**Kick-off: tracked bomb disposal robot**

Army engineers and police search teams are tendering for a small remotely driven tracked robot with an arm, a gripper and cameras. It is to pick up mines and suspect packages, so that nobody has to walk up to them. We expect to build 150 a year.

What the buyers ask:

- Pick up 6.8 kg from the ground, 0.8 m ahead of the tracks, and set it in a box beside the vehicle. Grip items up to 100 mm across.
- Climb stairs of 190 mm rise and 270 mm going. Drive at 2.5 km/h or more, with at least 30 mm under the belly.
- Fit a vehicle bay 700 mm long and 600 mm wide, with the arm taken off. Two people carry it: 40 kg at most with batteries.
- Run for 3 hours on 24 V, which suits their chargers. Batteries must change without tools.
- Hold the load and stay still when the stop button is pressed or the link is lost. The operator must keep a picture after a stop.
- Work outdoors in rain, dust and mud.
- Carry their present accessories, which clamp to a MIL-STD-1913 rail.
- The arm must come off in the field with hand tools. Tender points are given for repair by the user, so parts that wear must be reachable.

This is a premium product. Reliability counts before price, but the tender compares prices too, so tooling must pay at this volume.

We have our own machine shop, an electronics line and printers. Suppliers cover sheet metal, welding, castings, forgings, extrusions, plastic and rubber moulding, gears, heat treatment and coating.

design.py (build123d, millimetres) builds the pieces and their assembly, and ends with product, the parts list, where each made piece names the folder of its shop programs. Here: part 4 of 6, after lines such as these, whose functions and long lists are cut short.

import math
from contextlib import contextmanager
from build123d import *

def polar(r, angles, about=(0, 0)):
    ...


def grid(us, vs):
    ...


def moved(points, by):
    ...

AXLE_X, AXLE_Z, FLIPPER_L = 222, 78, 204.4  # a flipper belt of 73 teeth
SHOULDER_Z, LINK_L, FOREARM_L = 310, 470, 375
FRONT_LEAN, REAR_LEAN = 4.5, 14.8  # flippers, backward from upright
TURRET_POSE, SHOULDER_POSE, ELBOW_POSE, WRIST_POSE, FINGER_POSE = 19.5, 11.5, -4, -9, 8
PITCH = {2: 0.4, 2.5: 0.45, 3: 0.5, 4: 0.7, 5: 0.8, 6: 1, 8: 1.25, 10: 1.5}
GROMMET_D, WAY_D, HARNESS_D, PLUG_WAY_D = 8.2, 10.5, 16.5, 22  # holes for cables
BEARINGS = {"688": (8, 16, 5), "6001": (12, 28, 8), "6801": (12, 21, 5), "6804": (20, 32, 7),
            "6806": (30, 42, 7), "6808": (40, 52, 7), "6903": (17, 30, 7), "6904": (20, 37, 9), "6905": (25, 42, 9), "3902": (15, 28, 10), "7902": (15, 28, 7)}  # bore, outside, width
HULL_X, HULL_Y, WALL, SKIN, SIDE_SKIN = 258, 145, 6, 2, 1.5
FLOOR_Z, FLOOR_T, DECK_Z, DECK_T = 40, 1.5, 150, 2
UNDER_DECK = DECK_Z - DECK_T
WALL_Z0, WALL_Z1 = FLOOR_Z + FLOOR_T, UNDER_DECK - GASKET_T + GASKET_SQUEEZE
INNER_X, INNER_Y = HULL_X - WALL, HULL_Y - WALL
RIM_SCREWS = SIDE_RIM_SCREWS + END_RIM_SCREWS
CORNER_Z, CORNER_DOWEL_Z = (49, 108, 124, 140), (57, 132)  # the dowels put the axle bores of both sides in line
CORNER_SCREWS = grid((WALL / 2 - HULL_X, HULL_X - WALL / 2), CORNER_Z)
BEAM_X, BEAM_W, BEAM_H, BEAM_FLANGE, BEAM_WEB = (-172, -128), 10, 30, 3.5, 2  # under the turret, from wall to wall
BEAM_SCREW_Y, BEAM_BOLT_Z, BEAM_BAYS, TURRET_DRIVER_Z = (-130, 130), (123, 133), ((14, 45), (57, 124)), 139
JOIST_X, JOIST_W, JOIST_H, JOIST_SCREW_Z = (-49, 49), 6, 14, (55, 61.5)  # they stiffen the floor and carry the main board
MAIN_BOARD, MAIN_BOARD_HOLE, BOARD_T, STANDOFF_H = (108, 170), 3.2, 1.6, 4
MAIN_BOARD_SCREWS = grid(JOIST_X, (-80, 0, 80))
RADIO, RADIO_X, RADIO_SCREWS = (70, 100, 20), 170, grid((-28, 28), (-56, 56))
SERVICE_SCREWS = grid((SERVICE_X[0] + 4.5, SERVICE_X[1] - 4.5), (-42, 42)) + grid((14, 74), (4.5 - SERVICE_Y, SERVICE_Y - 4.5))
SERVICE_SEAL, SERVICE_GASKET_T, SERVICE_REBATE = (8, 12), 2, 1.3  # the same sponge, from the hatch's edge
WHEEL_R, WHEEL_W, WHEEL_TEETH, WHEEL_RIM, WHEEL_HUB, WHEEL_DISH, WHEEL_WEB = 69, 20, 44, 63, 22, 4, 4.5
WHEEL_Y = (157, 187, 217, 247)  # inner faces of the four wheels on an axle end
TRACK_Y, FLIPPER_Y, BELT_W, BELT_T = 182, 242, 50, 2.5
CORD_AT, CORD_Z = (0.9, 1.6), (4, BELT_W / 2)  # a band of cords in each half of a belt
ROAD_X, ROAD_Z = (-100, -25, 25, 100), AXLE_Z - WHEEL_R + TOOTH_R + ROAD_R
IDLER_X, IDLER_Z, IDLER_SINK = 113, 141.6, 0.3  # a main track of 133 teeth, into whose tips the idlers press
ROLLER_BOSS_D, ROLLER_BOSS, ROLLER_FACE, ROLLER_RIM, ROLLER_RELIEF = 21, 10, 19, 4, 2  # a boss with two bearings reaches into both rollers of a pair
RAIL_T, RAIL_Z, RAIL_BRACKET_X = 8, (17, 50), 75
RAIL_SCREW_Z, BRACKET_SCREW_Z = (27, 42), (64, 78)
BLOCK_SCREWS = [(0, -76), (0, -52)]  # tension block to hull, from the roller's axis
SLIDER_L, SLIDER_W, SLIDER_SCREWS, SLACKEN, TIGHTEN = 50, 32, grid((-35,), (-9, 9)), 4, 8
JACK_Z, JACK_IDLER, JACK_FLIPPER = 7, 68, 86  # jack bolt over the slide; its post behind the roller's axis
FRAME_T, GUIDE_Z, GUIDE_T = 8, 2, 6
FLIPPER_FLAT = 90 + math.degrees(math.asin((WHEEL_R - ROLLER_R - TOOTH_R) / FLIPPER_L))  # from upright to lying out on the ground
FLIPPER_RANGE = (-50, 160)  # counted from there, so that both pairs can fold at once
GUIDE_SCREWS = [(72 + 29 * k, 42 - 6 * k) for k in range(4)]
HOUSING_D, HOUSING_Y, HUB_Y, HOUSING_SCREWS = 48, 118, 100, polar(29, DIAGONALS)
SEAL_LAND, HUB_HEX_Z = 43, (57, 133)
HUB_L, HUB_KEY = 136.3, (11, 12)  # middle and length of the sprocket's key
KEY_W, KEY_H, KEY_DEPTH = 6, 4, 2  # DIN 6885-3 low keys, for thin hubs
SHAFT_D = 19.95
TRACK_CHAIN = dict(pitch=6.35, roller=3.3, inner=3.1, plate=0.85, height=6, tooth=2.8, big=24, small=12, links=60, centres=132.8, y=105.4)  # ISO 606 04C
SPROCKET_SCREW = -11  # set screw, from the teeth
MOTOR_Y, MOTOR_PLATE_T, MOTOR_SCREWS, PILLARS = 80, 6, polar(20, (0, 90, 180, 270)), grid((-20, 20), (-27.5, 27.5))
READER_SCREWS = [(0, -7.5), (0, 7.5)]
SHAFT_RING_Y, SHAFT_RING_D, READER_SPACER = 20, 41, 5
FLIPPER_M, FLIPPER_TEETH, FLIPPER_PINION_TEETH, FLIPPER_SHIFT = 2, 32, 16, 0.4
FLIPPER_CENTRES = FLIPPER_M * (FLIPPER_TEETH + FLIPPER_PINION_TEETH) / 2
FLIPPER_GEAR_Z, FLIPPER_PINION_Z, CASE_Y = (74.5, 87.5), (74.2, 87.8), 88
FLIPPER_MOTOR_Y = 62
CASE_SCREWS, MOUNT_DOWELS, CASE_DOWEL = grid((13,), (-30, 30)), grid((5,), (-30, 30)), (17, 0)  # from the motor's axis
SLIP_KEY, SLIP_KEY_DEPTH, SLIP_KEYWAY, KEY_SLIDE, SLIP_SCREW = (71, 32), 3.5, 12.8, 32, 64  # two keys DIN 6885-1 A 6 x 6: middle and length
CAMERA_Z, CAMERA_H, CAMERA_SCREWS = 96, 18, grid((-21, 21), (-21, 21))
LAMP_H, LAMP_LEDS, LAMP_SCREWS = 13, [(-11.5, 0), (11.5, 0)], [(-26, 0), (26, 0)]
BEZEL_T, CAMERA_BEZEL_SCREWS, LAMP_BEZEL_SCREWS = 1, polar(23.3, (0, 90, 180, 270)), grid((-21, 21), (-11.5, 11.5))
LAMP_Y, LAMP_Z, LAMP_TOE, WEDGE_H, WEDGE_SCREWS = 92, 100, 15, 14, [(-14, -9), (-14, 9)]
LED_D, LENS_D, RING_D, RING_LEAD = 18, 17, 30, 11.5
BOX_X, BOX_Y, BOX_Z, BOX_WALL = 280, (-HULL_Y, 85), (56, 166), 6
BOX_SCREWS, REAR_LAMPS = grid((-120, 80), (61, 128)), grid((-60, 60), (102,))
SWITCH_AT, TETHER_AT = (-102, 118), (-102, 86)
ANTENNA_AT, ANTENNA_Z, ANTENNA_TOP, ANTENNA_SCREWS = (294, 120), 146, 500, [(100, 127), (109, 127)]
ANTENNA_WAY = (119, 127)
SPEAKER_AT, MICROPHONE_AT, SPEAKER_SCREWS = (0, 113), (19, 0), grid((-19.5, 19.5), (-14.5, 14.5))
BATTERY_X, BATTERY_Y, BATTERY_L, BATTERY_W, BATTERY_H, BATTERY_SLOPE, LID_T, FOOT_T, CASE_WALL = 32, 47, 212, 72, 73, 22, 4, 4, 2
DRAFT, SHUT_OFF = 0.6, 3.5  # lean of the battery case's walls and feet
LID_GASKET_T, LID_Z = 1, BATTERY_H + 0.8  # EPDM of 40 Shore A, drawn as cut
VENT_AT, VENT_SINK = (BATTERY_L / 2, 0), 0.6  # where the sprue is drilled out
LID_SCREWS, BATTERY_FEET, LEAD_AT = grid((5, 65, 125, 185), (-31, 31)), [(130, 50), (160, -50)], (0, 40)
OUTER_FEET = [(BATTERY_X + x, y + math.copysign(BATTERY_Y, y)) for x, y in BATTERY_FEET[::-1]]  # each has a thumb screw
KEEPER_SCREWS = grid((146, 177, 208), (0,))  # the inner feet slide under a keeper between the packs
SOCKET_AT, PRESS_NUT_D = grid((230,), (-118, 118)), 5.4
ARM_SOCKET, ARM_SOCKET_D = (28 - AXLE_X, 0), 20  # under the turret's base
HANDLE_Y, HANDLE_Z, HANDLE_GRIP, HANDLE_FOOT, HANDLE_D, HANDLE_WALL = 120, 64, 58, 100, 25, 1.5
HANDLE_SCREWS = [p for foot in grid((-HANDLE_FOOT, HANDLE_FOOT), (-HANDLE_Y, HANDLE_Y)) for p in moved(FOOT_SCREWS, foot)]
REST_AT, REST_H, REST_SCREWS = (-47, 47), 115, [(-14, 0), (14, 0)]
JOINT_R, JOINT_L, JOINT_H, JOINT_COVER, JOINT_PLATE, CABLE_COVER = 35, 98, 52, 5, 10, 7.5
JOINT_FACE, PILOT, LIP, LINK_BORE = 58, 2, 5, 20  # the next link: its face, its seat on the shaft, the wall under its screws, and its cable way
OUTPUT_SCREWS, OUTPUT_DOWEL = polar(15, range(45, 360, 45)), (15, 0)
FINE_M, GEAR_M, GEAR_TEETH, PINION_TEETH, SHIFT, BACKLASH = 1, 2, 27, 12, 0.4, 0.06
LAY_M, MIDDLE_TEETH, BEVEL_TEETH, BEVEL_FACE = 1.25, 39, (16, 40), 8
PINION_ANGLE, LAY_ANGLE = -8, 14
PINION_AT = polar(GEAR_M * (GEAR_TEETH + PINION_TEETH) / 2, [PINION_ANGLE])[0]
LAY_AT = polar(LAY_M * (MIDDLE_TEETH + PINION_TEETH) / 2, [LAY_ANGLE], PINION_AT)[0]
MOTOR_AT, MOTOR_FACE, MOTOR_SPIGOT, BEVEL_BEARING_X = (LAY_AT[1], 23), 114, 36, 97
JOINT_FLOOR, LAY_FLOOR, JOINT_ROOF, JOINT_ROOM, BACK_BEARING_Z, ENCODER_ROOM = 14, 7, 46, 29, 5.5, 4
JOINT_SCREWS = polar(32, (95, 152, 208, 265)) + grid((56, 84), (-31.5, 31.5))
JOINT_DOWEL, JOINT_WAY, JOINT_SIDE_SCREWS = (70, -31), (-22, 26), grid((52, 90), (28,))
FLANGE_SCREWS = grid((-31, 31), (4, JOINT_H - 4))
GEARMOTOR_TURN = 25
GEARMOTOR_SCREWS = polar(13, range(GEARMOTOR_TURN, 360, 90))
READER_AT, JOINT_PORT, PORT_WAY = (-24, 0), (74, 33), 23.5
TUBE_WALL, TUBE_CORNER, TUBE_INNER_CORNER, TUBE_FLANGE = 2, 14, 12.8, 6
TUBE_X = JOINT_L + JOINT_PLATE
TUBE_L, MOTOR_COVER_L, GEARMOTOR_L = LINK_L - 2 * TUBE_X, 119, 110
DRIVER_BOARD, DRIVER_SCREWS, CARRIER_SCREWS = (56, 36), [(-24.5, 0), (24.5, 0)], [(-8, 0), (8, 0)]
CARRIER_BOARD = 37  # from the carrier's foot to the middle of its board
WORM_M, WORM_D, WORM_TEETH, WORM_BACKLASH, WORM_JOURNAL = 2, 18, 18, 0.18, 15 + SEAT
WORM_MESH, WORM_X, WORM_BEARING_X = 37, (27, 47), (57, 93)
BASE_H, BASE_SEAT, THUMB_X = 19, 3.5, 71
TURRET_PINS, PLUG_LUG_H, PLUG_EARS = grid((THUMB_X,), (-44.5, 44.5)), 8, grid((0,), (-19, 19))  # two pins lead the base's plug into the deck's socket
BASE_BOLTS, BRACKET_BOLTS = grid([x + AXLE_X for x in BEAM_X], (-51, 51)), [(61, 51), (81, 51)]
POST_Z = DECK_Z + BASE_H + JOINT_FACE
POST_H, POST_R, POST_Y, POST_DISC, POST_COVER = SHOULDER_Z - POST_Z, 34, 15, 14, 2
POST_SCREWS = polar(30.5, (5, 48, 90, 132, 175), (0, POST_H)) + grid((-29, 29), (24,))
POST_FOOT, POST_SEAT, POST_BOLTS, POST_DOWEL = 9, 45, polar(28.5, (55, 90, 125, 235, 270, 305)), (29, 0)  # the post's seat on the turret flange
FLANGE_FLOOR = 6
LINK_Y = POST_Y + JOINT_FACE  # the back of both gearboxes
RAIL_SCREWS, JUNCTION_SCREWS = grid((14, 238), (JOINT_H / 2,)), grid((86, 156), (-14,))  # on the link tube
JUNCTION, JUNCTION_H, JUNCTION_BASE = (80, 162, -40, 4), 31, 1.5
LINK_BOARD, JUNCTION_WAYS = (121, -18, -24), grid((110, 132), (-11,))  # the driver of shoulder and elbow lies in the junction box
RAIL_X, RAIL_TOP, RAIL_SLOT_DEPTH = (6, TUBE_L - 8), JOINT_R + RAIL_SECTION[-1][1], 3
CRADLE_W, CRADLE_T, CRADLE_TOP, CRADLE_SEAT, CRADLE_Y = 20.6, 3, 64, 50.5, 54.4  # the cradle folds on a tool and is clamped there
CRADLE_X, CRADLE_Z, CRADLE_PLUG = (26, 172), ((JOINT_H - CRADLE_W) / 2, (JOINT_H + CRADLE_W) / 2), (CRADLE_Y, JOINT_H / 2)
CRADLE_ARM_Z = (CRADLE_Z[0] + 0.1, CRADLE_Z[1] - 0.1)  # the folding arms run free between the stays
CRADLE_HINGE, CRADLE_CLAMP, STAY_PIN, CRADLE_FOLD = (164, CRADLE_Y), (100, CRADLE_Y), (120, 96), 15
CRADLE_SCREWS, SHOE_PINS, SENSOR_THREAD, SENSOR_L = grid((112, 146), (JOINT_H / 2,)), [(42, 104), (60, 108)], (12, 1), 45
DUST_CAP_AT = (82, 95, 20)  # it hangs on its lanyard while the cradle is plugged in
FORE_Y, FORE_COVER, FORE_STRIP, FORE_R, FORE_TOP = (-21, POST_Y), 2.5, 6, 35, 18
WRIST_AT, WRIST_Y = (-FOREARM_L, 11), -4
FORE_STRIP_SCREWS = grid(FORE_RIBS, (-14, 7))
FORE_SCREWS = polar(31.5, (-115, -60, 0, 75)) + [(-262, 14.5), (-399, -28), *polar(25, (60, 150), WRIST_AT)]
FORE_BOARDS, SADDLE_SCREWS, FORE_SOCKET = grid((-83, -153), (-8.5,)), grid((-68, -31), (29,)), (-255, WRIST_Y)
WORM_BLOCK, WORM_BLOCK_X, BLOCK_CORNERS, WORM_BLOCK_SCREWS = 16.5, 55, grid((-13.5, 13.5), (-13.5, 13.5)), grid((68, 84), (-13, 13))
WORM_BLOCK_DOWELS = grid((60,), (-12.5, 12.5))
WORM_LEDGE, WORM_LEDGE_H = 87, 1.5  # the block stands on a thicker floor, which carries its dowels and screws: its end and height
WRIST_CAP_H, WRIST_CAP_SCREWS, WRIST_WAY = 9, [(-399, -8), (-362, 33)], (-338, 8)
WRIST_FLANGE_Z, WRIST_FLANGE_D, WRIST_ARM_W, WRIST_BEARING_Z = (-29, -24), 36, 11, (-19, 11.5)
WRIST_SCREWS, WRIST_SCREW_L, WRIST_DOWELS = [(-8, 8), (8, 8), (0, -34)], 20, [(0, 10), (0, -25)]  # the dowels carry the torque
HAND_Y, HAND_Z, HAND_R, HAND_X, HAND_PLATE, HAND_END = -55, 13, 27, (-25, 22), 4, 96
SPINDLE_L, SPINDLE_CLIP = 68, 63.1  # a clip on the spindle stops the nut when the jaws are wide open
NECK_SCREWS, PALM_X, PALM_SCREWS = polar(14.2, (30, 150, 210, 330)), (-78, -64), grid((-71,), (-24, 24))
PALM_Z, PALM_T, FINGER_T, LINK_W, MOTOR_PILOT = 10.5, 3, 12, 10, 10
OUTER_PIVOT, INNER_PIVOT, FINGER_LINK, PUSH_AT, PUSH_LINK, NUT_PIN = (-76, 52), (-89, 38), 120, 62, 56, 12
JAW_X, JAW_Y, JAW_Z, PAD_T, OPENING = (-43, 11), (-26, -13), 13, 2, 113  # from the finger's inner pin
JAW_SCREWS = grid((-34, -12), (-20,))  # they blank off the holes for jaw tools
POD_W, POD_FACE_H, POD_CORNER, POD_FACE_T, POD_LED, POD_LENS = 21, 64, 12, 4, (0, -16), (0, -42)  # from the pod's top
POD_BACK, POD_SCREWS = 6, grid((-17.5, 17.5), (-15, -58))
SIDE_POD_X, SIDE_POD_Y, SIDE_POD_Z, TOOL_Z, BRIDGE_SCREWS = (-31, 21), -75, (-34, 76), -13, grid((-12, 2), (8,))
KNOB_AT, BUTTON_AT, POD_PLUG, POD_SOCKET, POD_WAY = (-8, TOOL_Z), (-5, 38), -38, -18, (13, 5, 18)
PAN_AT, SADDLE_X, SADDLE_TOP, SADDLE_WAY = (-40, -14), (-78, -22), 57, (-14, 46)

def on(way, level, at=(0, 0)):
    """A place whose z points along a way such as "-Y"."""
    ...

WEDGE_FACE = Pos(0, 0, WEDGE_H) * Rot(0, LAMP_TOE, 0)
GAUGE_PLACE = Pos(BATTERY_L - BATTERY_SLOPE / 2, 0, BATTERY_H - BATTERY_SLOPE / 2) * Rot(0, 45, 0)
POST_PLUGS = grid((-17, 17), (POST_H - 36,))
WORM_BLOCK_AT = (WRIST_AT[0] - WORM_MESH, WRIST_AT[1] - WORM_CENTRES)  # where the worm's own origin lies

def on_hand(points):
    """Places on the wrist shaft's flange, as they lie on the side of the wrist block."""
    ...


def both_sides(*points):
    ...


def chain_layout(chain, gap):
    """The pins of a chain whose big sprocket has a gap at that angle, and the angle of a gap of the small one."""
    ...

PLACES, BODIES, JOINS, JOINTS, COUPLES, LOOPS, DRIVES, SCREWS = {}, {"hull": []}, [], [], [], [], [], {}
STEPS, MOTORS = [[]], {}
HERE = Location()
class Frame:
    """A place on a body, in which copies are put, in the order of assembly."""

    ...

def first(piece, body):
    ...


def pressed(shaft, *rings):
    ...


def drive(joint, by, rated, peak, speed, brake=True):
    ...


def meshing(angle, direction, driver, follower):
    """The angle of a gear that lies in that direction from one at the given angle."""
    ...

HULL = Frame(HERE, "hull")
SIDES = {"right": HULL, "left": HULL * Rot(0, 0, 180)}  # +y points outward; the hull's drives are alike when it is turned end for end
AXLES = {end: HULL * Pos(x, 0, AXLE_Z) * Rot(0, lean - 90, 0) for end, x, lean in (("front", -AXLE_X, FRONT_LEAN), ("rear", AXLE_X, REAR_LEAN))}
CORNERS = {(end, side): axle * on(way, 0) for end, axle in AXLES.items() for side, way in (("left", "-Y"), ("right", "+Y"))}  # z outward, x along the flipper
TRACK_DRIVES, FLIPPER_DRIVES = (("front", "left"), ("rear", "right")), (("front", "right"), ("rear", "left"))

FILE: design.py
CHAINS = {corner: SIDES[corner[1]] * on("+Y", 0, (x, AXLE_Z)) * Rot(0, 0, turn)
          for corners, x, turn in ((TRACK_DRIVES, AXLE_X, 180), (FLIPPER_DRIVES, -AXLE_X, 0)) for corner in corners}  # x toward the motor
CHAIN_GAPS = {corner: frame.angle_of(CORNERS[corner]) for corner, frame in CHAINS.items()}
TURRET_DRIVER = HULL * on("-Z", TURRET_DRIVER_Z, (BEAM_X[1] + BEAM_W / 2, 0))


def fit_inner_roller(frame, name, piece, carrier):
    turning = frame.joint(name)
    for end in (HERE, Rot(180, 0, 0)):
        (frame * end).bearing("688", ROLLER_BOSS - BEARINGS["688"][2], carrier, turning, travel=8)
    (turning * Rot(180, 0, 0)).put(piece, travel=8)
    turning.put("Roller axle", "-Z", 45)


def fit_outer_roller(frame, name, piece):
    turning = Frame(frame.place, name)
    turning.put(piece, travel=20)
    (turning * Pos(0, 0, ROLLER_FACE)).put("Large washer", travel=5)
    turning.screws("button", 5, 10, "+Z", ROLLER_FACE + 1.2)


def fit_jack(frame, base, post, bolt):
    (frame * Pos(-post, 0, 0)).put("Jack post", travel=12, press=base)
    frame.screws("hex", 5, bolt, "+X", -SLIDER_L - 3.5, [(0, JACK_Z)])


def fit_slider(frame, name):
    with frame.group(f"{name} slider"):
        fit_inner_roller(frame, name, "Roller", frame.put("Tension slider"))
    frame.screws("button", 4, 8, "+Z", FRAME_T / 2, SLIDER_SCREWS)


def idlers(side):
    return {f"{side} {end} idler": SIDES[side] * on("+Y", TRACK_Y, (x, IDLER_Z)) * Rot(0, 0, -90) for end, x in (("first", -IDLER_X), ("second", IDLER_X))}


def road_wheels(side):
    return {f"{side} road wheel {k}": SIDES[side] * on("+Y", TRACK_Y, (x, ROAD_Z)) for k, x in enumerate(ROAD_X, 1)}


def fit_side(side):
    """A side plate with its two hubs, its rail, its track motor and its flipper gear case. Gives the sprocket of the driven hub."""
    # Keys (in P9 seats), bushes and seals are drawn at their seats' size, without the oversize that holds them
    frame = SIDES[side]
    frame.grommets(GROMMET_D, WALL, "-Y", INNER_Y, [SPEAKER_AT], (frame * Pos(0, HULL_Y, 0)).put(f"{side.capitalize()} side plate"))
    for end in AXLES:
        fixed = CHAINS[end, side]
        hub = (CORNERS[end, side] * Pos(0, 0, HOUSING_Y + 12)).joint(f"{end} {side} hub") * Pos(0, 0, HUB_Y - HOUSING_Y - 12)
        housing = (fixed * Pos(0, 0, HOUSING_Y)).put("Axle housing")
        fixed.screws("button", 4, 12, "+Z", HOUSING_Y + 32, HOUSING_SCREWS)
        ring = fixed.bearing("6806", HOUSING_Y + 18, housing, hub, travel=18)
        (fixed * Pos(0, 0, HOUSING_Y + 25)).put("Hub seal", travel=10, press=housing)
        with hub.group(f"{end} {side} axle hub", travel=55):
            tube = hub.put("Axle hub")
            (hub * Pos(0, 0, SEAL_LAND + 0.5)).put("Wear sleeve", "-Z", 55, press=tube)
        pressed(tube, ring)  # against a tube anvil, which reaches the ring through the empty inboard seat
        fixed.bearing("6806", HOUSING_Y, housing, hub, tube, "-Z")  # pressed on both rings at once, with hub and housing on a stepped anvil
        (hub * Pos(0, 0, HUB_L - 17.8)).put("Seal bush", travel=32, press=tube)
        (hub * Pos(0, 0, HUB_L - 16.4)).put("Shaft O-ring", travel=22)  # seals the hub's bore on the flipper shaft
        for place in (Rot(180, 0, 0), Pos(0, 0, HUB_L)):
            (hub * place).put("Flipper bush", travel=20, press=tube)
        if (end, side) in TRACK_DRIVES:
            (hub * Pos(15, 0, HUB_KEY[0])).put("Sprocket key", "+X", 5, press=tube)
            sprocket = (hub * Pos(0, 0, TRACK_CHAIN["y"] - HUB_Y)).put("Hub sprocket", "-Z", 25)
        else:
            (hub * Pos(0, 0, 4)).put("Hub collar", "-Z", 25)
        (hub * Pos(0, 0, 2.5)).put("Circlip 30", "-Z", 8)
    for name, slide in idlers(side).items():
        with slide.group(f"{name} block"):
            fit_jack(slide, slide.put("Tension block"), JACK_IDLER, 25)
        slide.screws("button", 5, 14, "-Z", INNER_Y - TRACK_Y, [(v, u) for u, v in BLOCK_SCREWS])
    with frame.group(f"{side} rail", "+Y"):
        rail = (frame * Pos(0, TRACK_Y, 0)).put("Side rail")
        for x in (-RAIL_BRACKET_X, RAIL_BRACKET_X):
            (frame * Pos(x, HULL_Y, 0)).put("Rail bracket", "-Y")
            frame.screws("flat", 4, 16, "+Y", TRACK_Y + RAIL_T / 2, grid([x], RAIL_SCREW_Z))
        for name, axle in road_wheels(side).items():
            fit_inner_roller(axle, name, "Road wheel", rail)
    frame.screws("button", 5, 16, "-Y", INNER_Y, grid((-RAIL_BRACKET_X, RAIL_BRACKET_X), BRACKET_SCREW_Z))
    voice = frame * on("+Y", HULL_Y, SPEAKER_AT)
    with voice.group(f"{side} speaker"):
        housing = voice.put("Speaker housing")
        (voice * Pos(0, 0, 14.5)).put("Speaker", "-Z", 25, glue=housing)
        (voice * Pos(*MICROPHONE_AT, 20)).put("Microphone", travel=5, glue=housing)
    voice.screws("button", 3, 30, "+Z", 22, SPEAKER_SCREWS)
    for end in AXLES:
        (fit_track_motor if (end, side) in TRACK_DRIVES else fit_gear_case)((end, side))
    return sprocket


def fit_track_motor(corner):
    mount = CHAINS[corner] * Pos(TRACK_CHAIN["centres"], 0, MOTOR_Y)
    shaft = mount.joint(f"{corner[0]} track motor") * Rot(0, 0, chain_layout(TRACK_CHAIN, CHAIN_GAPS[corner])[1])
    teeth = shaft * Pos(0, 0, TRACK_CHAIN["y"] - MOTOR_Y)
    mount.step([mount.add("Motor pillar", Pos(*at, MOTOR_PLATE_T)) for at in PILLARS], "-Z", 220)
    with mount.group(f"{corner[0]} track drive", "-Z", 200):
        mount.put("Motor mount")
        motor = mount.unit("Track motor", shaft, "Track motor shaft")
        mount.screws("flat", 4, 12, "+Z", MOTOR_PLATE_T, MOTOR_SCREWS)
        pinion = teeth.put("Track motor sprocket", travel=25)
        teeth.screws("set", 4, 4, "-X", -10, [(0, SPROCKET_SCREW)])
    mount.step([mount.add("Washer", Pos(*at, -1)) for at in PILLARS], "-Z", 220)
    mount.screws("cap", 5, 65, "-Z", -1, PILLARS, 170)
    MOTORS[corner] = motor, pinion, shaft.body


def fit_gear_case(corner):
    axle = CHAINS[corner]
    with axle.group(f"{corner[0]} gear case", "-Z", 45):
        case = axle.put("Flipper gear case")
        axle.step([axle.add("Gear bush", Pos(x, 0, CASE_Y), press=case) for x in (0, FLIPPER_CENTRES)], "+Z", 55)
        (axle * Pos(FLIPPER_CENTRES, 0, INNER_Y - 4) * Pos(*CASE_DOWEL)).put("Dowel", travel=8, press=case)


def fit_flipper_drive(corner, plate, sense, lean):
    """The shaft is threaded through gear and encoder ring; then the motor's pinion slides into mesh."""
    end = corner[0]
    name, span = f"{end} flippers", sorted(round(sense * (angle - FLIPPER_FLAT) - lean, 1) for angle in FLIPPER_RANGE)
    shaft = CORNERS[corner].of(CORNERS[end, "right"].joint(name, range=span))
    wall = plate * on("-X", -WALL, (-SHAFT_RING_Y, AXLE_Z)) * Rot(0, 0, 90)
    wall.step([wall.add("Reader spacer", Pos(*at)) for at in READER_SCREWS], "+Z", 10)
    (wall * Pos(0, 0, READER_SPACER)).put("Encoder reader", travel=10)
    wall.screws("cap", 2, 14, "+Z", READER_SPACER + 4, READER_SCREWS)
    with plate.group(f"{end} slip gear", "-X", 4, then="+Z"):
        waves = shaft.put("Tolerance ring", travel=15, press=shaft.put("Slip hub"))
        gear = shaft.put("Flipper gear", travel=18, press=waves)
    plate.step([shaft.add("Flipper encoder ring", Pos(0, 0, SHAFT_RING_Y - 2))], "+Z", 100)
    shaft.put("Flipper shaft", travel=540)
    shaft.screws("set", 4, 5, "+X", SHAFT_D / 2 + 5, [(0, SHAFT_RING_Y - 6)])
    for side in (shaft, shaft * Rot(0, 0, 180)):
        (side * Pos(10, 0, SLIP_KEY[0])).put("Slip hub key", "-Z", KEY_SLIDE - 0.5, "+X")
        side.screws("set", 4, 5, "+X", 10 - SLIP_KEY_DEPTH + KEY_W + 5, [(0, SLIP_SCREW)])
    mount = CHAINS[corner] * Pos(FLIPPER_CENTRES, 0, FLIPPER_MOTOR_Y)
    rotor = mount.joint(f"{end} flipper motor") * Rot(0, 0, meshing(CHAIN_GAPS[corner], 0, FLIPPER_TEETH, FLIPPER_PINION_TEETH))
    with mount.group(f"{end} flipper drive", "-Z", 15, then="-Y"):
        carrier = mount.put("Flipper motor mount")
        (mount * Pos(0, 0, 2)).put("Gear bush", press=carrier)
        mount.step([mount.add("Dowel", Pos(*at, CASE_Y - FLIPPER_MOTOR_Y - 4), press=carrier) for at in MOUNT_DOWELS], "+Z", 8)
        motor = mount.unit("Flipper motor", rotor, "Flipper motor shaft")
        mount.screws("flat", 4, 12, "+Z", MOTOR_PLATE_T, MOTOR_SCREWS, 20)
        pinion = (rotor * Pos(0, 0, -FLIPPER_MOTOR_Y)).put("Flipper pinion")
    mount.screws("cap", 5, 70, "+Z", HULL_Y - FLIPPER_MOTOR_Y, CASE_SCREWS)
    COUPLES.append({"follows": rotor.body, "drive": name, "ratio": -sense * FLIPPER_TEETH / FLIPPER_PINION_TEETH, "between": [pinion, gear]})
    drive(name, motor, 75, 94, 19)  # 40 N m at 2.6 A and 50 at 3.2 A, times 2 and 0.94


def fit_track_chain(corner, sprocket):
    (motor, pinion, shaft), hub = MOTORS[corner], " ".join(corner) + " hub"
    loop = (CHAINS[corner] * Pos(0, 0, TRACK_CHAIN["y"])).put(f"{corner[0].capitalize()} track chain", "opened")
    COUPLES.append({"follows": shaft, "drive": hub, "between": [pinion, sprocket], "belt": loop})
    drive(hub, motor, 9.5, 19, 660)


def fit_camera(frame, housing):
    frame.put("Camera module", travel=25, glue=housing)
    frame.put("Infrared ring", travel=8, glue=housing)
    cable(1, (frame, (RING_LEAD, 0, -2), (RING_LEAD, 0, -8), (LENS_D / 2, 0, -13)))


def fit_bezel(face, piece, points, lock):
    face.put(piece, travel=10)
    face.screws("cap", 2, 6, "+Z", BEZEL_T, points, lock=lock)


def fit_drive_camera(frame, lock):
    face = frame * Pos(0, 0, CAMERA_H)
    fit_camera(face, frame.put("Camera housing"))
    fit_bezel(face, "Camera bezel", CAMERA_BEZEL_SCREWS, False)
    face.screws("button", 3, 25, "+Z", BEZEL_T, CAMERA_SCREWS, lock=lock)


def fit_lamp(frame):
    housing, face = frame.put("Lamp housing"), frame * Pos(0, 0, LAMP_H)
    face.step([face.add("LED lamp", Pos(*at, -1), glue=housing) for at in LAMP_LEDS], "+Z", 12)
    fit_bezel(face, "Lamp bezel", LAMP_BEZEL_SCREWS, True)
    face.screws("button", 3, 20, "+Z", BEZEL_T, LAMP_SCREWS, lock=False)


def fit_panel_part(frame, piece, wall, m=16):
    name = frame.put(piece)
    (frame * on("-Z", -wall)).put(f"Panel nut M{m}", travel=14)
    return name


def fit_end_plate(frame, piece, way="+Z"):
    plate = frame.put(piece, way)
    for out, side in (("-Y", -1), ("+Y", 1)):
        frame.step([frame.add("Wall dowel", on(out, side * (INNER_Y - WALL), (-WALL / 2, z)), press=plate) for z in CORNER_DOWEL_Z], out, 15)
    return plate


def fit_hull():
    # Walls, floor, housings and covers are bedded in flange sealant, and screws and grommets that pass a wall are sealed with it; it isn't drawn
    front, rear = HULL * Rot(0, 0, 180) * Pos(HULL_X, 0, 0), HULL * Pos(HULL_X, 0, 0)
    with HULL.group("right side"):
        sprockets = {"right": fit_side("right")}
    with front.group("front end", "+Y", 8, then="+X"):
        plate = fit_end_plate(front, "Front plate")
        front.grommets(GROMMET_D, SKIN, "-X", -SKIN, [(0, CAMERA_Z), *grid((-LAMP_Y, LAMP_Y), [LAMP_Z])], plate)
        fit_drive_camera(front * on("+X", 0, (0, CAMERA_Z)), True)
        for y, turn in ((LAMP_Y, 0), (-LAMP_Y, 180)):
            wedge = front * on("+X", 0, (y, LAMP_Z)) * Rot(0, 0, turn)
            wedge.put("Lamp wedge")
            wedge.screws("button", 3, 8, "-Z", -SKIN, WEDGE_SCREWS, lock=False)
            fit_lamp(wedge * WEDGE_FACE)
    with rear.group("rear end", "-Y", 8, then="+X"):
        rear.put("Rear box")
        fit_panel_part(rear * on("+X", BOX_X - HULL_X, SWITCH_AT), "Main switch", BOX_WALL)
        fit_panel_part(rear * on("+X", BOX_X - HULL_X, TETHER_AT), "Tether socket", BOX_WALL)
        (rear * on("+X", BOX_X - HULL_X + 3, TETHER_AT)).put("Socket cap")
        fit_drive_camera(rear * on("+X", BOX_X - HULL_X, (0, CAMERA_Z)), False)
        for at in REAR_LAMPS:
            fit_lamp(rear * on("+X", BOX_X - HULL_X, at) * Rot(0, 0, 90))
        plate = fit_end_plate(rear, "Rear plate", "-X")
        rear.grommets(GROMMET_D, SKIN, "-X", -SKIN, [ANTENNA_WAY, *REAR_LAMPS], plate)
        rear.grommets(PLUG_WAY_D, SKIN, "-X", -SKIN, [(0, CAMERA_Z), SWITCH_AT], plate)
        rear.screws("button", 4, 12, "-X", -SKIN, BOX_SCREWS, lock=False)
        rear.put("Antenna bracket", "+X")
        rear.screws("button", 4, 10, "-X", -SKIN, ANTENNA_SCREWS)
    HULL.screws("button", 3, 12, "+Y", HULL_Y, CORNER_SCREWS)
    with HULL.group("left side", "-Y", 240):
        sprockets["left"] = fit_side("left")
    HULL.screws("button", 3, 12, "-Y", -HULL_Y, CORNER_SCREWS)
    for corner, plate, sense, lean in zip(FLIPPER_DRIVES, (front, rear), (1, -1), (FRONT_LEAN, REAR_LEAN)):
        fit_flipper_drive(corner, plate, sense, lean)
    for corner in TRACK_DRIVES:
        fit_track_chain(corner, sprockets[corner[1]])
    (HULL * Pos(BEAM_X[0], 0, UNDER_DECK)).put("Deck beam")
    with HULL.group("rear deck beam"):
        (HULL * Pos(BEAM_X[1], 0, UNDER_DECK)).put("Deck beam")
        fit_board(TURRET_DRIVER)
    with HULL.group("main board", "-Z", 60):
        HULL.step([HULL.add("Floor joist", Pos(x, 0, 0)) for x in JOIST_X], "+Z", 10)
        HULL.step([HULL.add("Standoff", Pos(*at, WALL_Z0 + JOIST_H)) for at in MAIN_BOARD_SCREWS], "+Z", 10)
        board = HULL * Pos(0, 0, WALL_Z0 + JOIST_H + STANDOFF_H)
        board.put("Main board")
        board.screws("button", 3, 12, "+Z", BOARD_T, MAIN_BOARD_SCREWS)
    for way, y in (("+Y", HULL_Y), ("-Y", -HULL_Y)):
        HULL.screws("button", 5, 16, way, y, grid(BEAM_X, BEAM_BOLT_Z))
        HULL.screws("button", 3, 12, way, y, grid(JOIST_X, JOIST_SCREW_Z))
    (HULL * Pos(0, 0, FLOOR_Z)).put("Floor", "-Z", 50)
    HULL.screws("button", 3, 8, "-Z", FLOOR_Z, RIM_SCREWS)


def fit_belt(frame, piece, name, way, travel):
    """Moulded endless over its cords, and slipped on sideways before the outer wheels and rollers."""
    with frame.group(name, way, travel):
        cords = [frame.add(f"{piece} cords", Pos(0, 0, z)) for z in (0, -sum(CORD_Z))]
        frame.step(cords, "+Z", 0)
        loop = frame.put(piece, "poured")
    JOINS.extend([loop, name, "overmould"] for name in cords)
    return loop


def fit_flipper(end, side, driver):
    flipper = Frame(CORNERS[end, side].place * Pos(0, 0, FLIPPER_Y), f"{end} flippers")
    tip, slide = f"{end} {side} tip roller", flipper * Pos(FLIPPER_L, 0, 0)
    with flipper.group(f"{end} {side} flipper", travel=40):
        fit_jack(slide, flipper.put("Flipper frame"), JACK_FLIPPER, 40)
        fit_slider(slide, tip)
    loop = fit_belt(flipper, "Flipper belt", f"{end} {side} flipper belt", "+Z", 60)
    (x0, y0), (x1, y1) = GUIDE_SCREWS[0], GUIDE_SCREWS[-1]
    slope = math.degrees(math.atan2(y1 - y0, x1 - x0))
    for edge, turn in ((1, slope), (-1, 180 - slope)):
        (flipper * Pos((x0 + x1) / 2, edge * (y0 + y1) / 2, GUIDE_Z) * Rot(0, 0, turn)).put("Belt guide", travel=25)
    flipper.screws("button", 3, 12, "+Z", GUIDE_Z + GUIDE_T, both_sides(*GUIDE_SCREWS))
    fit_outer_roller(slide, tip, "Roller")
    (flipper * Pos(0, 0, FRAME_T / 2)).put("Flipper spacer")
    outer = (flipper * Pos(0, 0, 13)).joint(f"{end} {side} flipper wheel") * Pos(0, 0, -8)
    wheel = outer.put("Flipper wheel")
    outer.bearing("6001", 4, wheel, flipper)
    (outer * Pos(0, 0, 12)).put("Toothed retaining ring", travel=12, press=wheel)
    (flipper * Pos(0, 0, 17)).put("Axle nut with thread lock", travel=14)
    COUPLES.append({"follows": tip, "drive": f"{end} {side} hub", "between": [first("Roller", tip), driver], "belt": loop})
    COUPLES.append({"follows": outer.body, "drive": tip, "between": [wheel, first("Roller", tip)], "belt": loop})


def fit_tracks():
    for side, outward in zip(SIDES, ("-Z", "+Z")):
        hubs, wheels = {end: Frame(CORNERS[end, side].place, f"{end} {side} hub") for end in AXLES}, {}
        for name, slide in idlers(side).items():
            fit_slider(slide, name)
        for y in WHEEL_Y[:3]:
            for end, hub in hubs.items():
                wheels[end, y] = (hub * Pos(0, 0, y)).put("Track wheel", travel=275 - y)
                (hub * Pos(0, 0, y + WHEEL_W - WHEEL_DISH)).put("Wheel spacer" if y < WHEEL_Y[2] else "Circlip 30", travel=260 - y)
            if y == WHEEL_Y[0]:
                track = fit_belt(HULL * on("-Y", SIDES[side].point(0, TRACK_Y, 0)[1], (0, AXLE_Z)), "Main track", f"{side} track", outward, 115)
        for piece, axles in (("Roller", idlers(side)), ("Road wheel", road_wheels(side))):
            for name, axle in axles.items():
                fit_outer_roller(axle, name, piece)
        driven, idle = ("front", "rear") if ("front", side) in TRACK_DRIVES else ("rear", "front")
        COUPLES.append({"follows": hubs[idle].body, "drive": hubs[driven].body, "between": [wheels[idle, WHEEL_Y[1]], wheels[driven, WHEEL_Y[1]]], "belt": track})
        for idler, end in zip(idlers(side), (idle, driven)):
            COUPLES.append({"follows": idler, "drive": hubs[end].body, "between": [first("Roller", idler), wheels[end, WHEEL_Y[0]]], "belt": track})
        for end in AXLES:
            fit_flipper(end, side, wheels[end, WHEEL_Y[2]])


def fit_driver(frame, travel):
    frame.put("Driver board", travel=travel)
    frame.screws("tapping", 2.2, 6.5, "+Z", BOARD_T, DRIVER_SCREWS)

def fit_board(frame):
    frame.put("Board carrier", "+X", 10)
    frame.screws("cap", 3, 8, "+X", 4, CARRIER_SCREWS)
    fit_driver(frame * Pos(CARRIER_BOARD, 0, 0), 8)


def fit_worm(frame, wheel):
    """The worm in its two bearings, which slide in and are shut in by the motor plate. The frame's z runs along the worm, and its -x points to the wheel."""
    worm = (frame * Pos(0, 0, 78)).joint("wrist worm") * Pos(0, 0, -78) * Rot(0, 0, 180 + WORM_TEETH * (WRIST_POSE - 90))
    with frame.group("wrist worm set", travel=72):
        shaft = worm.put("Worm")
        frame.bearing("7902", WORM_BEARING_X[0], None, worm, shaft, travel=50)
        worm.put("Worm spacer", travel=42)
        frame.put("Worm sleeve", travel=42)
        frame.bearing("7902", WORM_BEARING_X[1], None, worm, shaft, travel=14)
        (worm * Pos(0, 0, 100)).put("Circlip 15", travel=6)
    COUPLES.append({"follows": worm.body, "drive": "wrist", "ratio": WORM_TEETH, "between": [shaft, wheel]})
    return worm


def fit_gear_motor(frame, turning, piece, level):
    face = Pos(0, 0, level)
    motor = (frame * face * Rot(180, 0, -2 * GEARMOTOR_TURN)).unit(piece, turning * face * Rot(180, 0, 0), f"{piece} shaft", travel=25)
    frame.screws("cap", 3, 8, "-Z", level - 3, GEARMOTOR_SCREWS, 12)
    return motor


def fit_gearbox(frame, name, output, sense):
    """One joint gearbox. Output: a frame of the link that its shaft is fast to; sense: -1 where a positive move of the joint turns the shaft backward about the housing's z."""
    angle = frame.angle_of(output)
    pinion_angle = meshing(angle, PINION_ANGLE, GEAR_TEETH, PINION_TEETH)
    lay_angle, bevel_ratio = meshing(pinion_angle, LAY_ANGLE, MIDDLE_TEETH, PINION_TEETH), BEVEL_TEETH[1] / BEVEL_TEETH[0]
    shaft, along = frame.of(output) * Rot(0, 0, angle), frame * on("+X", 0, MOTOR_AT)
    pinion, lay = ((frame * Pos(*at, JOINT_H / 2)).joint(f"{name} {which}") * Pos(0, 0, -JOINT_H / 2) * Rot(0, 0, turn)
                   for which, at, turn in (("pinion", PINION_AT, pinion_angle), ("lay shaft", LAY_AT, lay_angle)))
    rotor = (along * Pos(0, 0, TUBE_X - 6)).joint(f"{name} motor") * Pos(0, 0, 6 - TUBE_X) * Rot(0, 0, 180 / BEVEL_TEETH[0] - 90 + bevel_ratio * lay_angle)
    housing = frame.put(f"{name.capitalize()} housing")
    back = frame.bearing("6905", BACK_BEARING_Z, housing, shaft, travel=55)
    for piece, at in (("Pinion bush", PINION_AT), ("Lay bush", LAY_AT)):
        (frame * Pos(*at, LAY_FLOOR)).put(piece, travel=55, press=housing)
    with frame.group(f"{name} first stage", travel=55):
        lay_pinion = lay.put("Lay shaft")
        wheel = (lay * Pos(0, 0, MOTOR_AT[1])).put("Bevel wheel", "-Z", 18, press=lay_pinion)
    with frame.group(f"{name} second stage", travel=55):
        small = pinion.put("Pinion shaft")
        middle = pinion.put("Middle gear", "-Z", 32, press=small)
    with frame.group(f"{name} output", travel=55):
        gear = shaft.put("Output shaft")
        (shaft * Pos(*OUTPUT_DOWEL, JOINT_FACE + PILOT - 4)).put("Dowel", travel=8, press=gear)
    pressed(gear, back)
    (shaft * Pos(0, 0, 0.5)).put("Joint encoder ring", "-Z", 6, glue=gear)
    reader = frame * on("-Z", ENCODER_ROOM, READER_AT)
    reader.put("Encoder reader", travel=6)
    reader.screws("cap", 2, 8, "+Z", 4, READER_SCREWS)
    (frame * Pos(*JOINT_DOWEL, JOINT_H - 4)).put("Dowel", travel=8, press=housing)
    with frame.group(f"{name} cover", travel=45):
        cover = frame.put("Joint cover")
        frame.bearing("6808", JOINT_ROOF, cover, shaft, gear, "-Z", 12)
        for piece, at in (("Pinion bush", PINION_AT), ("Lay bush", LAY_AT)):
            (frame * on("-Z", JOINT_ROOF, at)).put(piece, travel=10, press=cover)
    frame.screws("cap", 3, 8, "+Z", JOINT_H + 2, JOINT_SCREWS)
    (frame * Pos(0, 0, JOINT_FACE - 2)).put("Joint O-ring")
    with frame.group(f"{name} drive", "+X", 25):
        plate = (frame * Pos(JOINT_L, 0, 0)).put("Joint motor plate")
        drive(name, fit_gear_motor(along, rotor, "Arm motor", MOTOR_FACE), 126, 157, 14)  # 8 N m at 2.5 A and 10 at 3.1 A, times 18.3; each of the three stages gives 0.95
        with along.group(f"{name} bevel pinion", "-Z", 25):
            bevel = (rotor * on("-Z", LAY_AT[0])).put("Bevel pinion")
            along.bearing("3902", BEVEL_BEARING_X, plate, rotor, bevel, travel=14)
    for follower, driver, ratio, pair in ((pinion, name, -sense * GEAR_TEETH / PINION_TEETH, [small, gear]), (lay, pinion.body, -MIDDLE_TEETH / PINION_TEETH, [lay_pinion, middle]),
                                          (rotor, lay.body, bevel_ratio, [bevel, wheel])):
        COUPLES.append({"follows": follower.body, "drive": driver, "ratio": ratio, "between": pair})


def fit_cable_liner(frame, link):
    """The frame is that of the gearbox, on the body that its output shaft turns with."""
    frame.put("Cable liner", travel=80, glue=first(link, frame.body))


BASE = HULL * Pos(-AXLE_X, 0, DECK_Z)
TURRET = Frame(Pos(-AXLE_X, 0, POST_Z) * Rot(0, 0, TURRET_POSE), "turret")
LINK = Frame(TURRET.place * Pos(0, 0, POST_H) * Rot(0, SHOULDER_POSE, 0), "lower link")
FOREARM = Frame(LINK.place * Pos(-LINK_L, 0, 0) * Rot(0, ELBOW_POSE, 0), "forearm")
HAND = Frame(FOREARM.place * Pos(WRIST_AT[0], 0, WRIST_AT[1]) * Rot(0, WRIST_POSE, 0) * Pos(0, HAND_Y, HAND_Z), "hand")
GRIPPER = Frame(HAND.place, "gripper")
MAST = Frame(FOREARM.place * Pos(*PAN_AT), "camera post")
HEAD = Frame(MAST.place, "camera head")
TURRET_BOX, SHOULDER_BOX, ELBOW_BOX = BASE * Pos(0, 0, BASE_H), LINK * on("-Y", LINK_Y) * Rot(0, 0, 180), LINK * on("-Y", LINK_Y, (-LINK_L, 0))
TUBE = SHOULDER_BOX * Pos(TUBE_X, 0, 0)


def fit_deck():
    (HULL * Pos(0, 0, WALL_Z1)).put("Hull gasket", travel=20)
    with HULL.group("deck", travel=180):
        deck = (HULL * Pos(0, 0, UNDER_DECK)).put("Deck")
        HULL.step([HULL.add("Press nut", on("-Z", UNDER_DECK, at), press=deck) for at in OUTER_FEET], "-Z", 6)
        (HULL * Pos(0, 0, DECK_Z)).put("Battery keeper")
        HULL.screws("flat", 3, 8, "-Z", UNDER_DECK, KEEPER_SCREWS)
        under = HULL * Pos(0, 0, UNDER_DECK)
        (under * Pos(0, 0, -SERVICE_REBATE)).put("Service gasket", travel=10, glue=under.put("Service frame", "-Z", glue=deck))
        BASE.step([BASE.add("Turret pin", Pos(*at)) for at in TURRET_PINS], "+Z", 10)
        BASE.screws("button", 4, 10, "-Z", -DECK_T, TURRET_PINS)
        (HULL * Pos(RADIO_X, 0, UNDER_DECK)).put("Radio", "-Z")
        HULL.screws("flat", 3, 8, "+Z", DECK_Z, moved(RADIO_SCREWS, (RADIO_X, 0)))
        for at in SOCKET_AT:
            fit_panel_part(HULL * Pos(*at, DECK_Z), "Panel socket", DECK_T)
        (HULL * Pos(*REST_AT, DECK_Z)).put("Arm rest")
        for side, frame in SIDES.items():
            with HULL.group(f"{side} handle"):
                tube = (frame * Pos(0, HANDLE_Y, DECK_Z + HANDLE_Z)).put("Handle tube")
                for turn in (0, 180):
                    foot = frame * Pos(0, HANDLE_Y, DECK_Z) * Rot(0, 0, turn) * Pos(HANDLE_FOOT, 0, 0)
                    foot.put("Handle end", "+X", 20, glue=tube)
        HULL.screws("tapping", 4.8, 25, "-Z", UNDER_DECK, HANDLE_SCREWS)
        HULL.screws("button", 5, 10, "-Z", UNDER_DECK, moved(REST_SCREWS, REST_AT))
        fit_panel_part(HULL * Pos(*ARM_SOCKET, DECK_Z), "Arm socket", DECK_T, ARM_SOCKET_D)
    HULL.screws("button", 3, 10, "+Z", DECK_Z, RIM_SCREWS, 120)
    HULL.screws("flat", 3, 8, "+Z", DECK_Z, grid(BEAM_X, BEAM_SCREW_Y))
    under.put("Service hatch", travel=10)
    HULL.screws("flat", 3, 6, "+Z", DECK_Z, SERVICE_SCREWS)
    for side, y, socket, foot in zip(("left", "right"), (-BATTERY_Y, BATTERY_Y), SOCKET_AT, OUTER_FEET):
        pack = HULL * Pos(BATTERY_X, y, DECK_Z)
        with SIDES[side].group(f"{side} battery", "+Y", 18, then="+Z"):
            case = pack.put("Battery case")
            pack.step([pack.add("Lid insert", Pos(*at, BATTERY_H), press=case) for at in LID_SCREWS], "+Z", 8)  # knurled, and pressed in hot
            wall = pack * Pos(0, 0, BATTERY_H) * Rot(0, -DRAFT, 0) * Pos(0, 0, -BATTERY_H)
            fit_panel_part(wall * on("-X", 0, LEAD_AT), "Cable gland", CASE_WALL, 12)
            (pack * GAUGE_PLACE).put("Charge socket", travel=10, glue=case)
            (pack * on("-Z", VENT_SINK, VENT_AT)).put("Vent membrane", travel=5, glue=case)
            wall.put("Pack fuse", glue=case)  # its holder, on foam tape
            pack.put("Battery cells", travel=75)
            (pack * Pos(0, 0, BATTERY_H)).put("Battery gasket", travel=10)
            (pack * Pos(0, 0, LID_Z)).put("Battery lid")
            pack.screws("button", 3, 8, "+Z", LID_Z + 2, LID_SCREWS)
        (HULL * Pos(*foot, DECK_Z + FOOT_T)).put("Thumb screw", travel=15)
        (HULL * Pos(*socket, DECK_Z + 3) * Rot(0, 0, 180)).put("Battery plug", travel=15)
    mast = HULL * Pos(*ANTENNA_AT, ANTENNA_Z)
    mast.put("Antenna rod", glue=mast.put("Antenna base"))


def fit_turret():
    (BASE * Pos(0, 0, BASE_H + JOINT_H / 2)).joint("turret", range=(-100 - TURRET_POSE, 100 - TURRET_POSE))
    plug = HULL * Pos(*ARM_SOCKET, DECK_Z) * Rot(0, 0, 180)
    with BASE.group("turret gearbox", travel=40):
        fit_gearbox(TURRET_BOX, "turret", TURRET, 1)
        (TURRET_BOX * Pos(TUBE_X, 0, 0)).put("Turret motor cover", "+X", MOTOR_COVER_L)
        TURRET_BOX.screws("cap", 4, 25, "+X", TUBE_X + TUBE_FLANGE, FLANGE_SCREWS)
        with BASE.group("turret base", "-Z"):
            BASE.put("Turret base")
            plug.put("Arm plug")
            plug.screws("button", 3, 8, "+Z", PLUG_LUG_H + 2, PLUG_EARS)
        BASE.screws("cap", 3, 12, "-Z", BASE_H - 6, JOINT_SCREWS)
    BASE.screws("cap", 5, 14, "+Z", BASE_SEAT, BASE_BOLTS, 16)  # with these and the two thumb screws undone, the whole arm lifts off and unplugs itself
    for side, way in ((-1, "-Y"), (1, "+Y")):
        (TURRET_BOX * Pos(THUMB_X, side * JOINT_R, 0) * Rot(0, 0, 90 - 90 * side)).put("Turret bracket", "+Y")
        TURRET_BOX.screws("button", 4, 12, "+Z", 5, [(x, side * y) for x, y in BRACKET_BOLTS])
        TURRET_BOX.screws("button", 4, 10, way, side * (JOINT_R + 5), JOINT_SIDE_SCREWS)
        (BASE * on(way, side * 60.5, (THUMB_X, BASE_H / 2))).put("Thumb screw", travel=15)
    with TURRET.group("turret flange", travel=10):
        (TURRET * Pos(*POST_DOWEL, POST_FOOT - 4)).put("Dowel", travel=8, press=TURRET.put("Turret flange"))
    TURRET.screws("cap", 5, 12, "+Z", FLANGE_FLOOR, OUTPUT_SCREWS, strong=True)
    fit_cable_liner(TURRET * Pos(0, 0, -JOINT_FACE), "Turret flange")
    TURRET.put("Shoulder post")
    TURRET.screws("cap", 5, 12, "+Z", POST_DISC, POST_BOLTS, strong=True)


def fit_cradle():
    hinge, pin, clamp = (TUBE * Pos(*at, JOINT_H / 2) for at in (CRADLE_HINGE, STAY_PIN, CRADLE_CLAMP))
    jaw = TUBE.of(hinge.joint("cradle", range=(0, CRADLE_FOLD), holds_by=["Cradle stay-1", "Cradle body-1"]))
    stays = TUBE.of(pin.of(jaw).joint("cradle stays"))
    LOOPS.append({"between": [TUBE.body, stays.body], "type": "slot", "at": clamp.point(), "axis": TUBE.way("+Z"), "along": TUBE.way("+X")})
    port = TUBE * on("-X", CRADLE_X[0], CRADLE_PLUG)
    with TUBE.group("cradle body", "+Y"):
        TUBE.put("Cradle body")
        port.put("Cradle switch", travel=SENSOR_L + 2)
    TUBE.screws("cap", 4, 12, "+Y", CRADLE_SEAT, CRADLE_SCREWS)
    (port * Pos(0, 0, 1)).put("Accessory plug", travel=10)
    with jaw.group("cradle jaw", "+Y"):
        jaw.put("Cradle shoe")
        for way, face, z in zip(("-Z", "+Z"), CRADLE_ARM_Z, (CRADLE_ARM_Z[0], CRADLE_ARM_Z[1] - CRADLE_T)):
            (jaw * Pos(0, 0, z)).put("Cradle arm", way, 10)
            jaw.screws("button", 3, 10, way, face, SHOE_PINS, lock=False)
    fit_pin(hinge.of(jaw), "Link pin", CRADLE_W / 2)
    for way, z in (("-Z", CRADLE_Z[0] - CRADLE_T), ("+Z", CRADLE_Z[1])):
        (stays * Pos(0, 0, z)).put("Cradle stay", way, 10)
    fit_pin(pin.of(jaw), "Palm pin", PALM_Z + PALM_T)
    stays.screws("button", 4, 35, "+Z", CRADLE_Z[1] + CRADLE_T, [CRADLE_CLAMP], lock=False)
    (stays * on("-Z", CRADLE_Z[0] - CRADLE_T, CRADLE_CLAMP)).put("Thumb nut", travel=12)


def fit_lower_link():
    (TURRET * on("+Y", LINK_Y - JOINT_H / 2, (0, POST_H))).joint("shoulder", "lower link", range=(-37 - SHOULDER_POSE, 183 - SHOULDER_POSE))
    (LINK * on("+Y", LINK_Y - JOINT_H / 2, (-LINK_L, 0))).joint("elbow", "forearm", range=(-170 - ELBOW_POSE, 30 - ELBOW_POSE))
    with LINK.group("lower link", "+Y"):
        fit_gearbox(SHOULDER_BOX, "shoulder", TURRET, 1)
        with TUBE.group("link tube", "+X", 110):
            tube = TUBE.put("Link tube")
            for way, level, points in (("-Y", JOINT_R - TUBE_WALL, RAIL_SCREWS), ("+Z", TUBE_WALL, JUNCTION_SCREWS)):
                for at in points:
                    STEPS[-1].append({"put": [TUBE.add("Clinch nut", on(way, level, at), press=tube)], "path": [[8 * v for v in TUBE.way(way)], [-(at[0] + 10) * v for v in TUBE.way("+X")]]})
        with ELBOW_BOX.group("elbow gearbox", "-X", 110):
            fit_gearbox(ELBOW_BOX, "elbow", FOREARM, -1)
        for box, fitting, port in ((SHOULDER_BOX, "Cable gland", on("+Y", JOINT_R, JOINT_PORT)), (ELBOW_BOX, "Accessory lead", on("-Y", -JOINT_R, JOINT_PORT))):
            for points, side in ((FLANGE_SCREWS[:2], "-Y"), (FLANGE_SCREWS[2:], "+Y")):
                box.screws("cap", 4, 25, "+X", TUBE_X + TUBE_FLANGE, points, then=side)
            (box * port * Rot(0, 0, 180)).put(fitting)
            box.put("Cable cover", "-Z")
            box.screws("cap", 3, 8, "-Z", -2, JOINT_SCREWS)
        (TUBE * Pos(0, 0, -JUNCTION_BASE)).put("Junction base", "-Z")
        TUBE.grommets(HARNESS_D, 3.5, "-Z", -JUNCTION_BASE, JUNCTION_WAYS, tube)
        with TUBE.group("junction box", "-Z"):
            TUBE.put("Junction box")
            fit_driver(TUBE * Pos(*LINK_BOARD), 22)
        TUBE.screws("button", 3, 30, "-Z", 4.5 - JUNCTION_H, JUNCTION_SCREWS)
        TUBE.put("Accessory rail", "+Y")
        TUBE.screws("flat", 3, 14, "+Y", RAIL_TOP, RAIL_SCREWS)
        fit_cradle()
    TURRET.screws("cap", 5, 12, "-Y", POST_Y - PILOT - LIP, moved(OUTPUT_SCREWS, (0, POST_H)), 15, strong=True)
    fit_cable_liner(TURRET * on("-Y", LINK_Y, (0, POST_H)), "Shoulder post")
    cover = TURRET * on("-Y", POST_COVER - POST_Y)
    plate = cover.put("Post cover", "+Y", 110)
    cover.screws("button", 3, 8, "+Z", POST_COVER, POST_SCREWS)
    cover.step([cover.add("Hole plug", Pos(*at, POST_COVER), press=plate) for at in POST_PLUGS], "+Z", 8)
    (SHOULDER_BOX * Pos(*DUST_CAP_AT) * on("+Y", 0)).put("Dust cap", travel=10)


WRIST = FOREARM * on("+Y", WRIST_Y, WRIST_AT)


def fit_forearm():
    left, right = FORE_Y
    shaft = WRIST.joint("wrist", "hand", range=(-90 - WRIST_POSE, 90 - WRIST_POSE)) * Rot(0, 0, WRIST_POSE)
    arm = FOREARM.put("Forearm", "-Y")
    FOREARM.screws("cap", 5, 12, "-Y", right - PILOT - LIP, OUTPUT_SCREWS, 20, strong=True)
    fit_cable_liner(FOREARM * on("-Y", LINK_Y), "Forearm")
    FOREARM.grommets(WAY_D, 2 + WORM_LEDGE_H, "-Y", right - 2 - WORM_LEDGE_H, [WRIST_WAY], arm)
    FOREARM.put("Hand fuse", "-Y", 10, glue=arm)
    block = FOREARM * Pos(WORM_BLOCK_AT[0], WRIST_Y, WORM_BLOCK_AT[1])
    along = block * on("+X", 0) * Rot(0, 0, -90)
    with FOREARM.group("wrist drive", "-Y", 40):
        housing = block.put("Worm block")
        block.step([block.add("Dowel", on("-Y", right - WRIST_Y, at), press=housing) for at in WORM_BLOCK_DOWELS], "+Y", 10)
        wheel = shaft.add("Worm wheel")
        worm = fit_worm(along, wheel)
        with block.group("wrist motor", "+X", 25):
            (block * Pos(JOINT_L, 0, 0)).put("Wrist motor plate")
            drive("wrist", fit_gear_motor(along, worm, "Wrist motor", TUBE_X), 45, 68, 38)  # 5 N m at 4 A and 7.5 at 6 A, times 18 and 0.5
        block.screws("cap", 2.5, 16, "+X", TUBE_X, BLOCK_CORNERS)
        FOREARM.step([wheel], "+Z", 15)
    FOREARM.screws("button", 3, 8, "+Y", right, moved(WORM_BLOCK_SCREWS, WORM_BLOCK_AT))
    for at in FORE_BOARDS:
        board = FOREARM * on("-Y", right - 8, at)
        board.put("Driver board", travel=35)
        board.screws("cap", 2, 6, "+Z", BOARD_T, DRIVER_SCREWS)
    with FOREARM.group("forearm cover", "-Y", 50):
        cover = (FOREARM * Pos(0, left, 0)).put("Forearm cover", "-Y")
        ring = WRIST.bearing("6904", WRIST_BEARING_Z[0], cover, shaft, way="-Z")
        with shaft.group("wrist shaft", "-Z", 50):
            axle = shaft.put("Wrist shaft")
            shaft.step([shaft.add("Wrist dowel", on("-Z", WRIST_FLANGE_Z[1], at), press=axle) for at in WRIST_DOWELS], "-Z", 8)
        pressed(axle, ring)  # against a tube anvil, which reaches the ring through the cover's register
    FOREARM.screws("button", 3, 8, "-Y", left - FORE_COVER, FORE_SCREWS)
    (FOREARM * Pos(0, left, 0)).put("Board lid", "-Y")
    FOREARM.screws("button", 3, 12, "-Y", left - FORE_STRIP, FORE_STRIP_SCREWS)
    (FOREARM * Pos(*FORE_SOCKET, FORE_TOP)).put("Camera socket")
    WRIST.bearing("6903", WRIST_BEARING_Z[1], arm, shaft, axle)
    (shaft * Pos(0, 0, WRIST_BEARING_Z[1] + BEARINGS["6903"][2])).put("Circlip 17", travel=8)
    with FOREARM.group("hand", "-Y", 20):
        fit_hand()
    HAND.screws("cap", 4, WRIST_SCREW_L, "-Y", HAND_R - WRIST_SCREW_L, on_hand(WRIST_SCREWS), 40, strong=True)  # from the far side, where the side pod comes off
    fit_side_pod()
    (FOREARM * Pos(0, right, 0)).put("Wrist cap", "+Y")
    FOREARM.screws("button", 3, 12, "+Y", right + WRIST_CAP_H, WRIST_CAP_SCREWS)


def nut_x(angle):
    """Where the spindle's nut stands when the finger links lie at that angle."""
    x, y = polar(PUSH_AT, [180 - angle], INNER_PIVOT)[0]
    return x + math.sqrt(PUSH_LINK ** 2 - (y - NUT_PIN) ** 2)


def finger_angle(opening):
    return math.degrees(math.asin((opening / 2 + PAD_T - JAW_Y[0] - INNER_PIVOT[1]) / FINGER_LINK))


GRIP_RANGE = [round(nut_x(finger_angle(opening)) - nut_x(FINGER_POSE), 2) for opening in (OPENING, 0)]


def fit_pin(frame, piece, half):
    (frame * Pos(0, 0, half)).put(piece, travel=2 * half + 5)
    (frame * Pos(0, 0, -half - 0.75)).put("E-clip", "-X", 6)


def fit_gripper(spindle, screw):
    nut = (GRIPPER * on("+X", nut_x(FINGER_POSE))).joint("grip", "spindle nut", "slide", range=GRIP_RANGE)
    cross = GRIPPER.of(nut) * Pos(nut_x(FINGER_POSE), 0, 0)
    pins = []
    with GRIPPER.group("spindle nut", "-X", 35):
        block = cross.put("Spindle nut")
        for hand, side in (("left", -1), ("right", 1)):
            x, y = polar(PUSH_AT, [180 - FINGER_POSE], INNER_PIVOT)[0]
            push = (cross * Pos(0, side * NUT_PIN, 0)).joint(f"{hand} push link")
            (push * Rot(0, 0, side * math.degrees(math.atan2(y - NUT_PIN, x - nut_x(FINGER_POSE))))).put("Push link", "+X", 15)
            (cross * Pos(0, side * NUT_PIN, -10)).put("Nut pin", travel=24, press=block)  # m6 in H7 is only tapped in; the palm plates keep it there
    (spindle * Pos(0, 0, SPINDLE_CLIP)).put("Spindle clip", "-X", 8)
    COUPLES.append({"follows": spindle.body, "drive": "grip", "ratio": 360 / PITCH[6], "between": [screw, block]})
    for hand, side in (("left", -1), ("right", 1)):
        links = {}
        for which, (x, y) in (("inner", INNER_PIVOT), ("outer", OUTER_PIVOT)):
            pins.append(GRIPPER * Pos(x, side * y, 0))
            links[which] = pins[-1].joint(f"{hand} {which} link") * Rot(0, 0, 180 - side * FINGER_POSE)
        finger = (links["inner"] * Pos(FINGER_LINK, 0, 0)).joint(f"{hand} finger") * Rot(0, 0, side * FINGER_POSE - 180) * Rot(90 - 90 * side, 0, 0)
        with GRIPPER.group(f"{hand} finger", "+Y" if side > 0 else "-Y"):
            (finger * on("-Y", JAW_Y[0])).put("Jaw pad", travel=8, glue=finger.put("Finger"))
            for way, z in (("+Z", JAW_Z), ("-Z", -JAW_Z)):
                finger.screws("button", 2.5, 4, way, z, JAW_SCREWS)
            for which, link in links.items():
                link.put(f"{which.capitalize()} link", "-X")
                fit_pin(link * Pos(FINGER_LINK, 0, 0), "Link pin", PALM_Z - 0.2)
        fit_pin(links["inner"] * Pos(PUSH_AT, 0, 0), "Link pin", PALM_Z - 0.2)
        LOOPS.append({"between": [f"{hand} push link", links["inner"].body], "at": links["inner"].point(PUSH_AT, 0, 0), "axis": GRIPPER.way("+Z")})
        LOOPS.append({"between": [finger.body, links["outer"].body], "at": links["outer"].point(FINGER_LINK, 0, 0), "axis": GRIPPER.way("+Z")})
    for way, z in (("+Z", PALM_Z), ("-Z", -PALM_Z)):
        plate = GRIPPER * on(way, z)
        plate.put("Palm plate", travel=15)
        plate.screws("button", 4, 12, "+Z", PALM_T, PALM_SCREWS)
    for pin in pins:
        fit_pin(pin, "Palm pin", PALM_Z + PALM_T)


def fit_pod(frame, piece, way):
    frame.put(piece, way)
    face = frame.put("Pod face", "-X", 10)
    frame.screws("button", 2.5, 10, "-X", -POD_FACE_T, POD_SCREWS, lock=False)
    fit_camera(frame * on("-X", -POD_FACE_T, POD_LENS), face)
    (frame * on("-X", -POD_FACE_T, POD_LED)).put("LED lamp", travel=12, glue=face)


def fit_side_pod():
    HAND.put("Pod bridge", "-Y")
    fit_pod(HAND * Pos(SIDE_POD_X[0], SIDE_POD_Y, SIDE_POD_Z[1]), "Side pod", "-Y")
    HAND.screws("cap", 4, 60, "-Y", SIDE_POD_Y - 5, BRIDGE_SCREWS)
    (HAND * on("-Y", SIDE_POD_Y - POD_W, KNOB_AT)).put("Threaded bush", travel=10)
    (HAND * on("-Y", SIDE_POD_Y - POD_W - 4, KNOB_AT)).put("Clamp knob", travel=15)
    (HAND * on("-Y", SIDE_POD_Y - POD_W, BUTTON_AT)).put("Pod button", travel=10)
    (HAND * on("+X", SIDE_POD_X[1], (SIDE_POD_Y, SIDE_POD_Z[1] + POD_PLUG)) * Rot(0, 0, 30)).put("Pod plug", travel=10)
    (HAND * on("+X", SIDE_POD_X[1], (SIDE_POD_Y, SIDE_POD_Z[1] + POD_SOCKET))).put("Capped socket", travel=10)
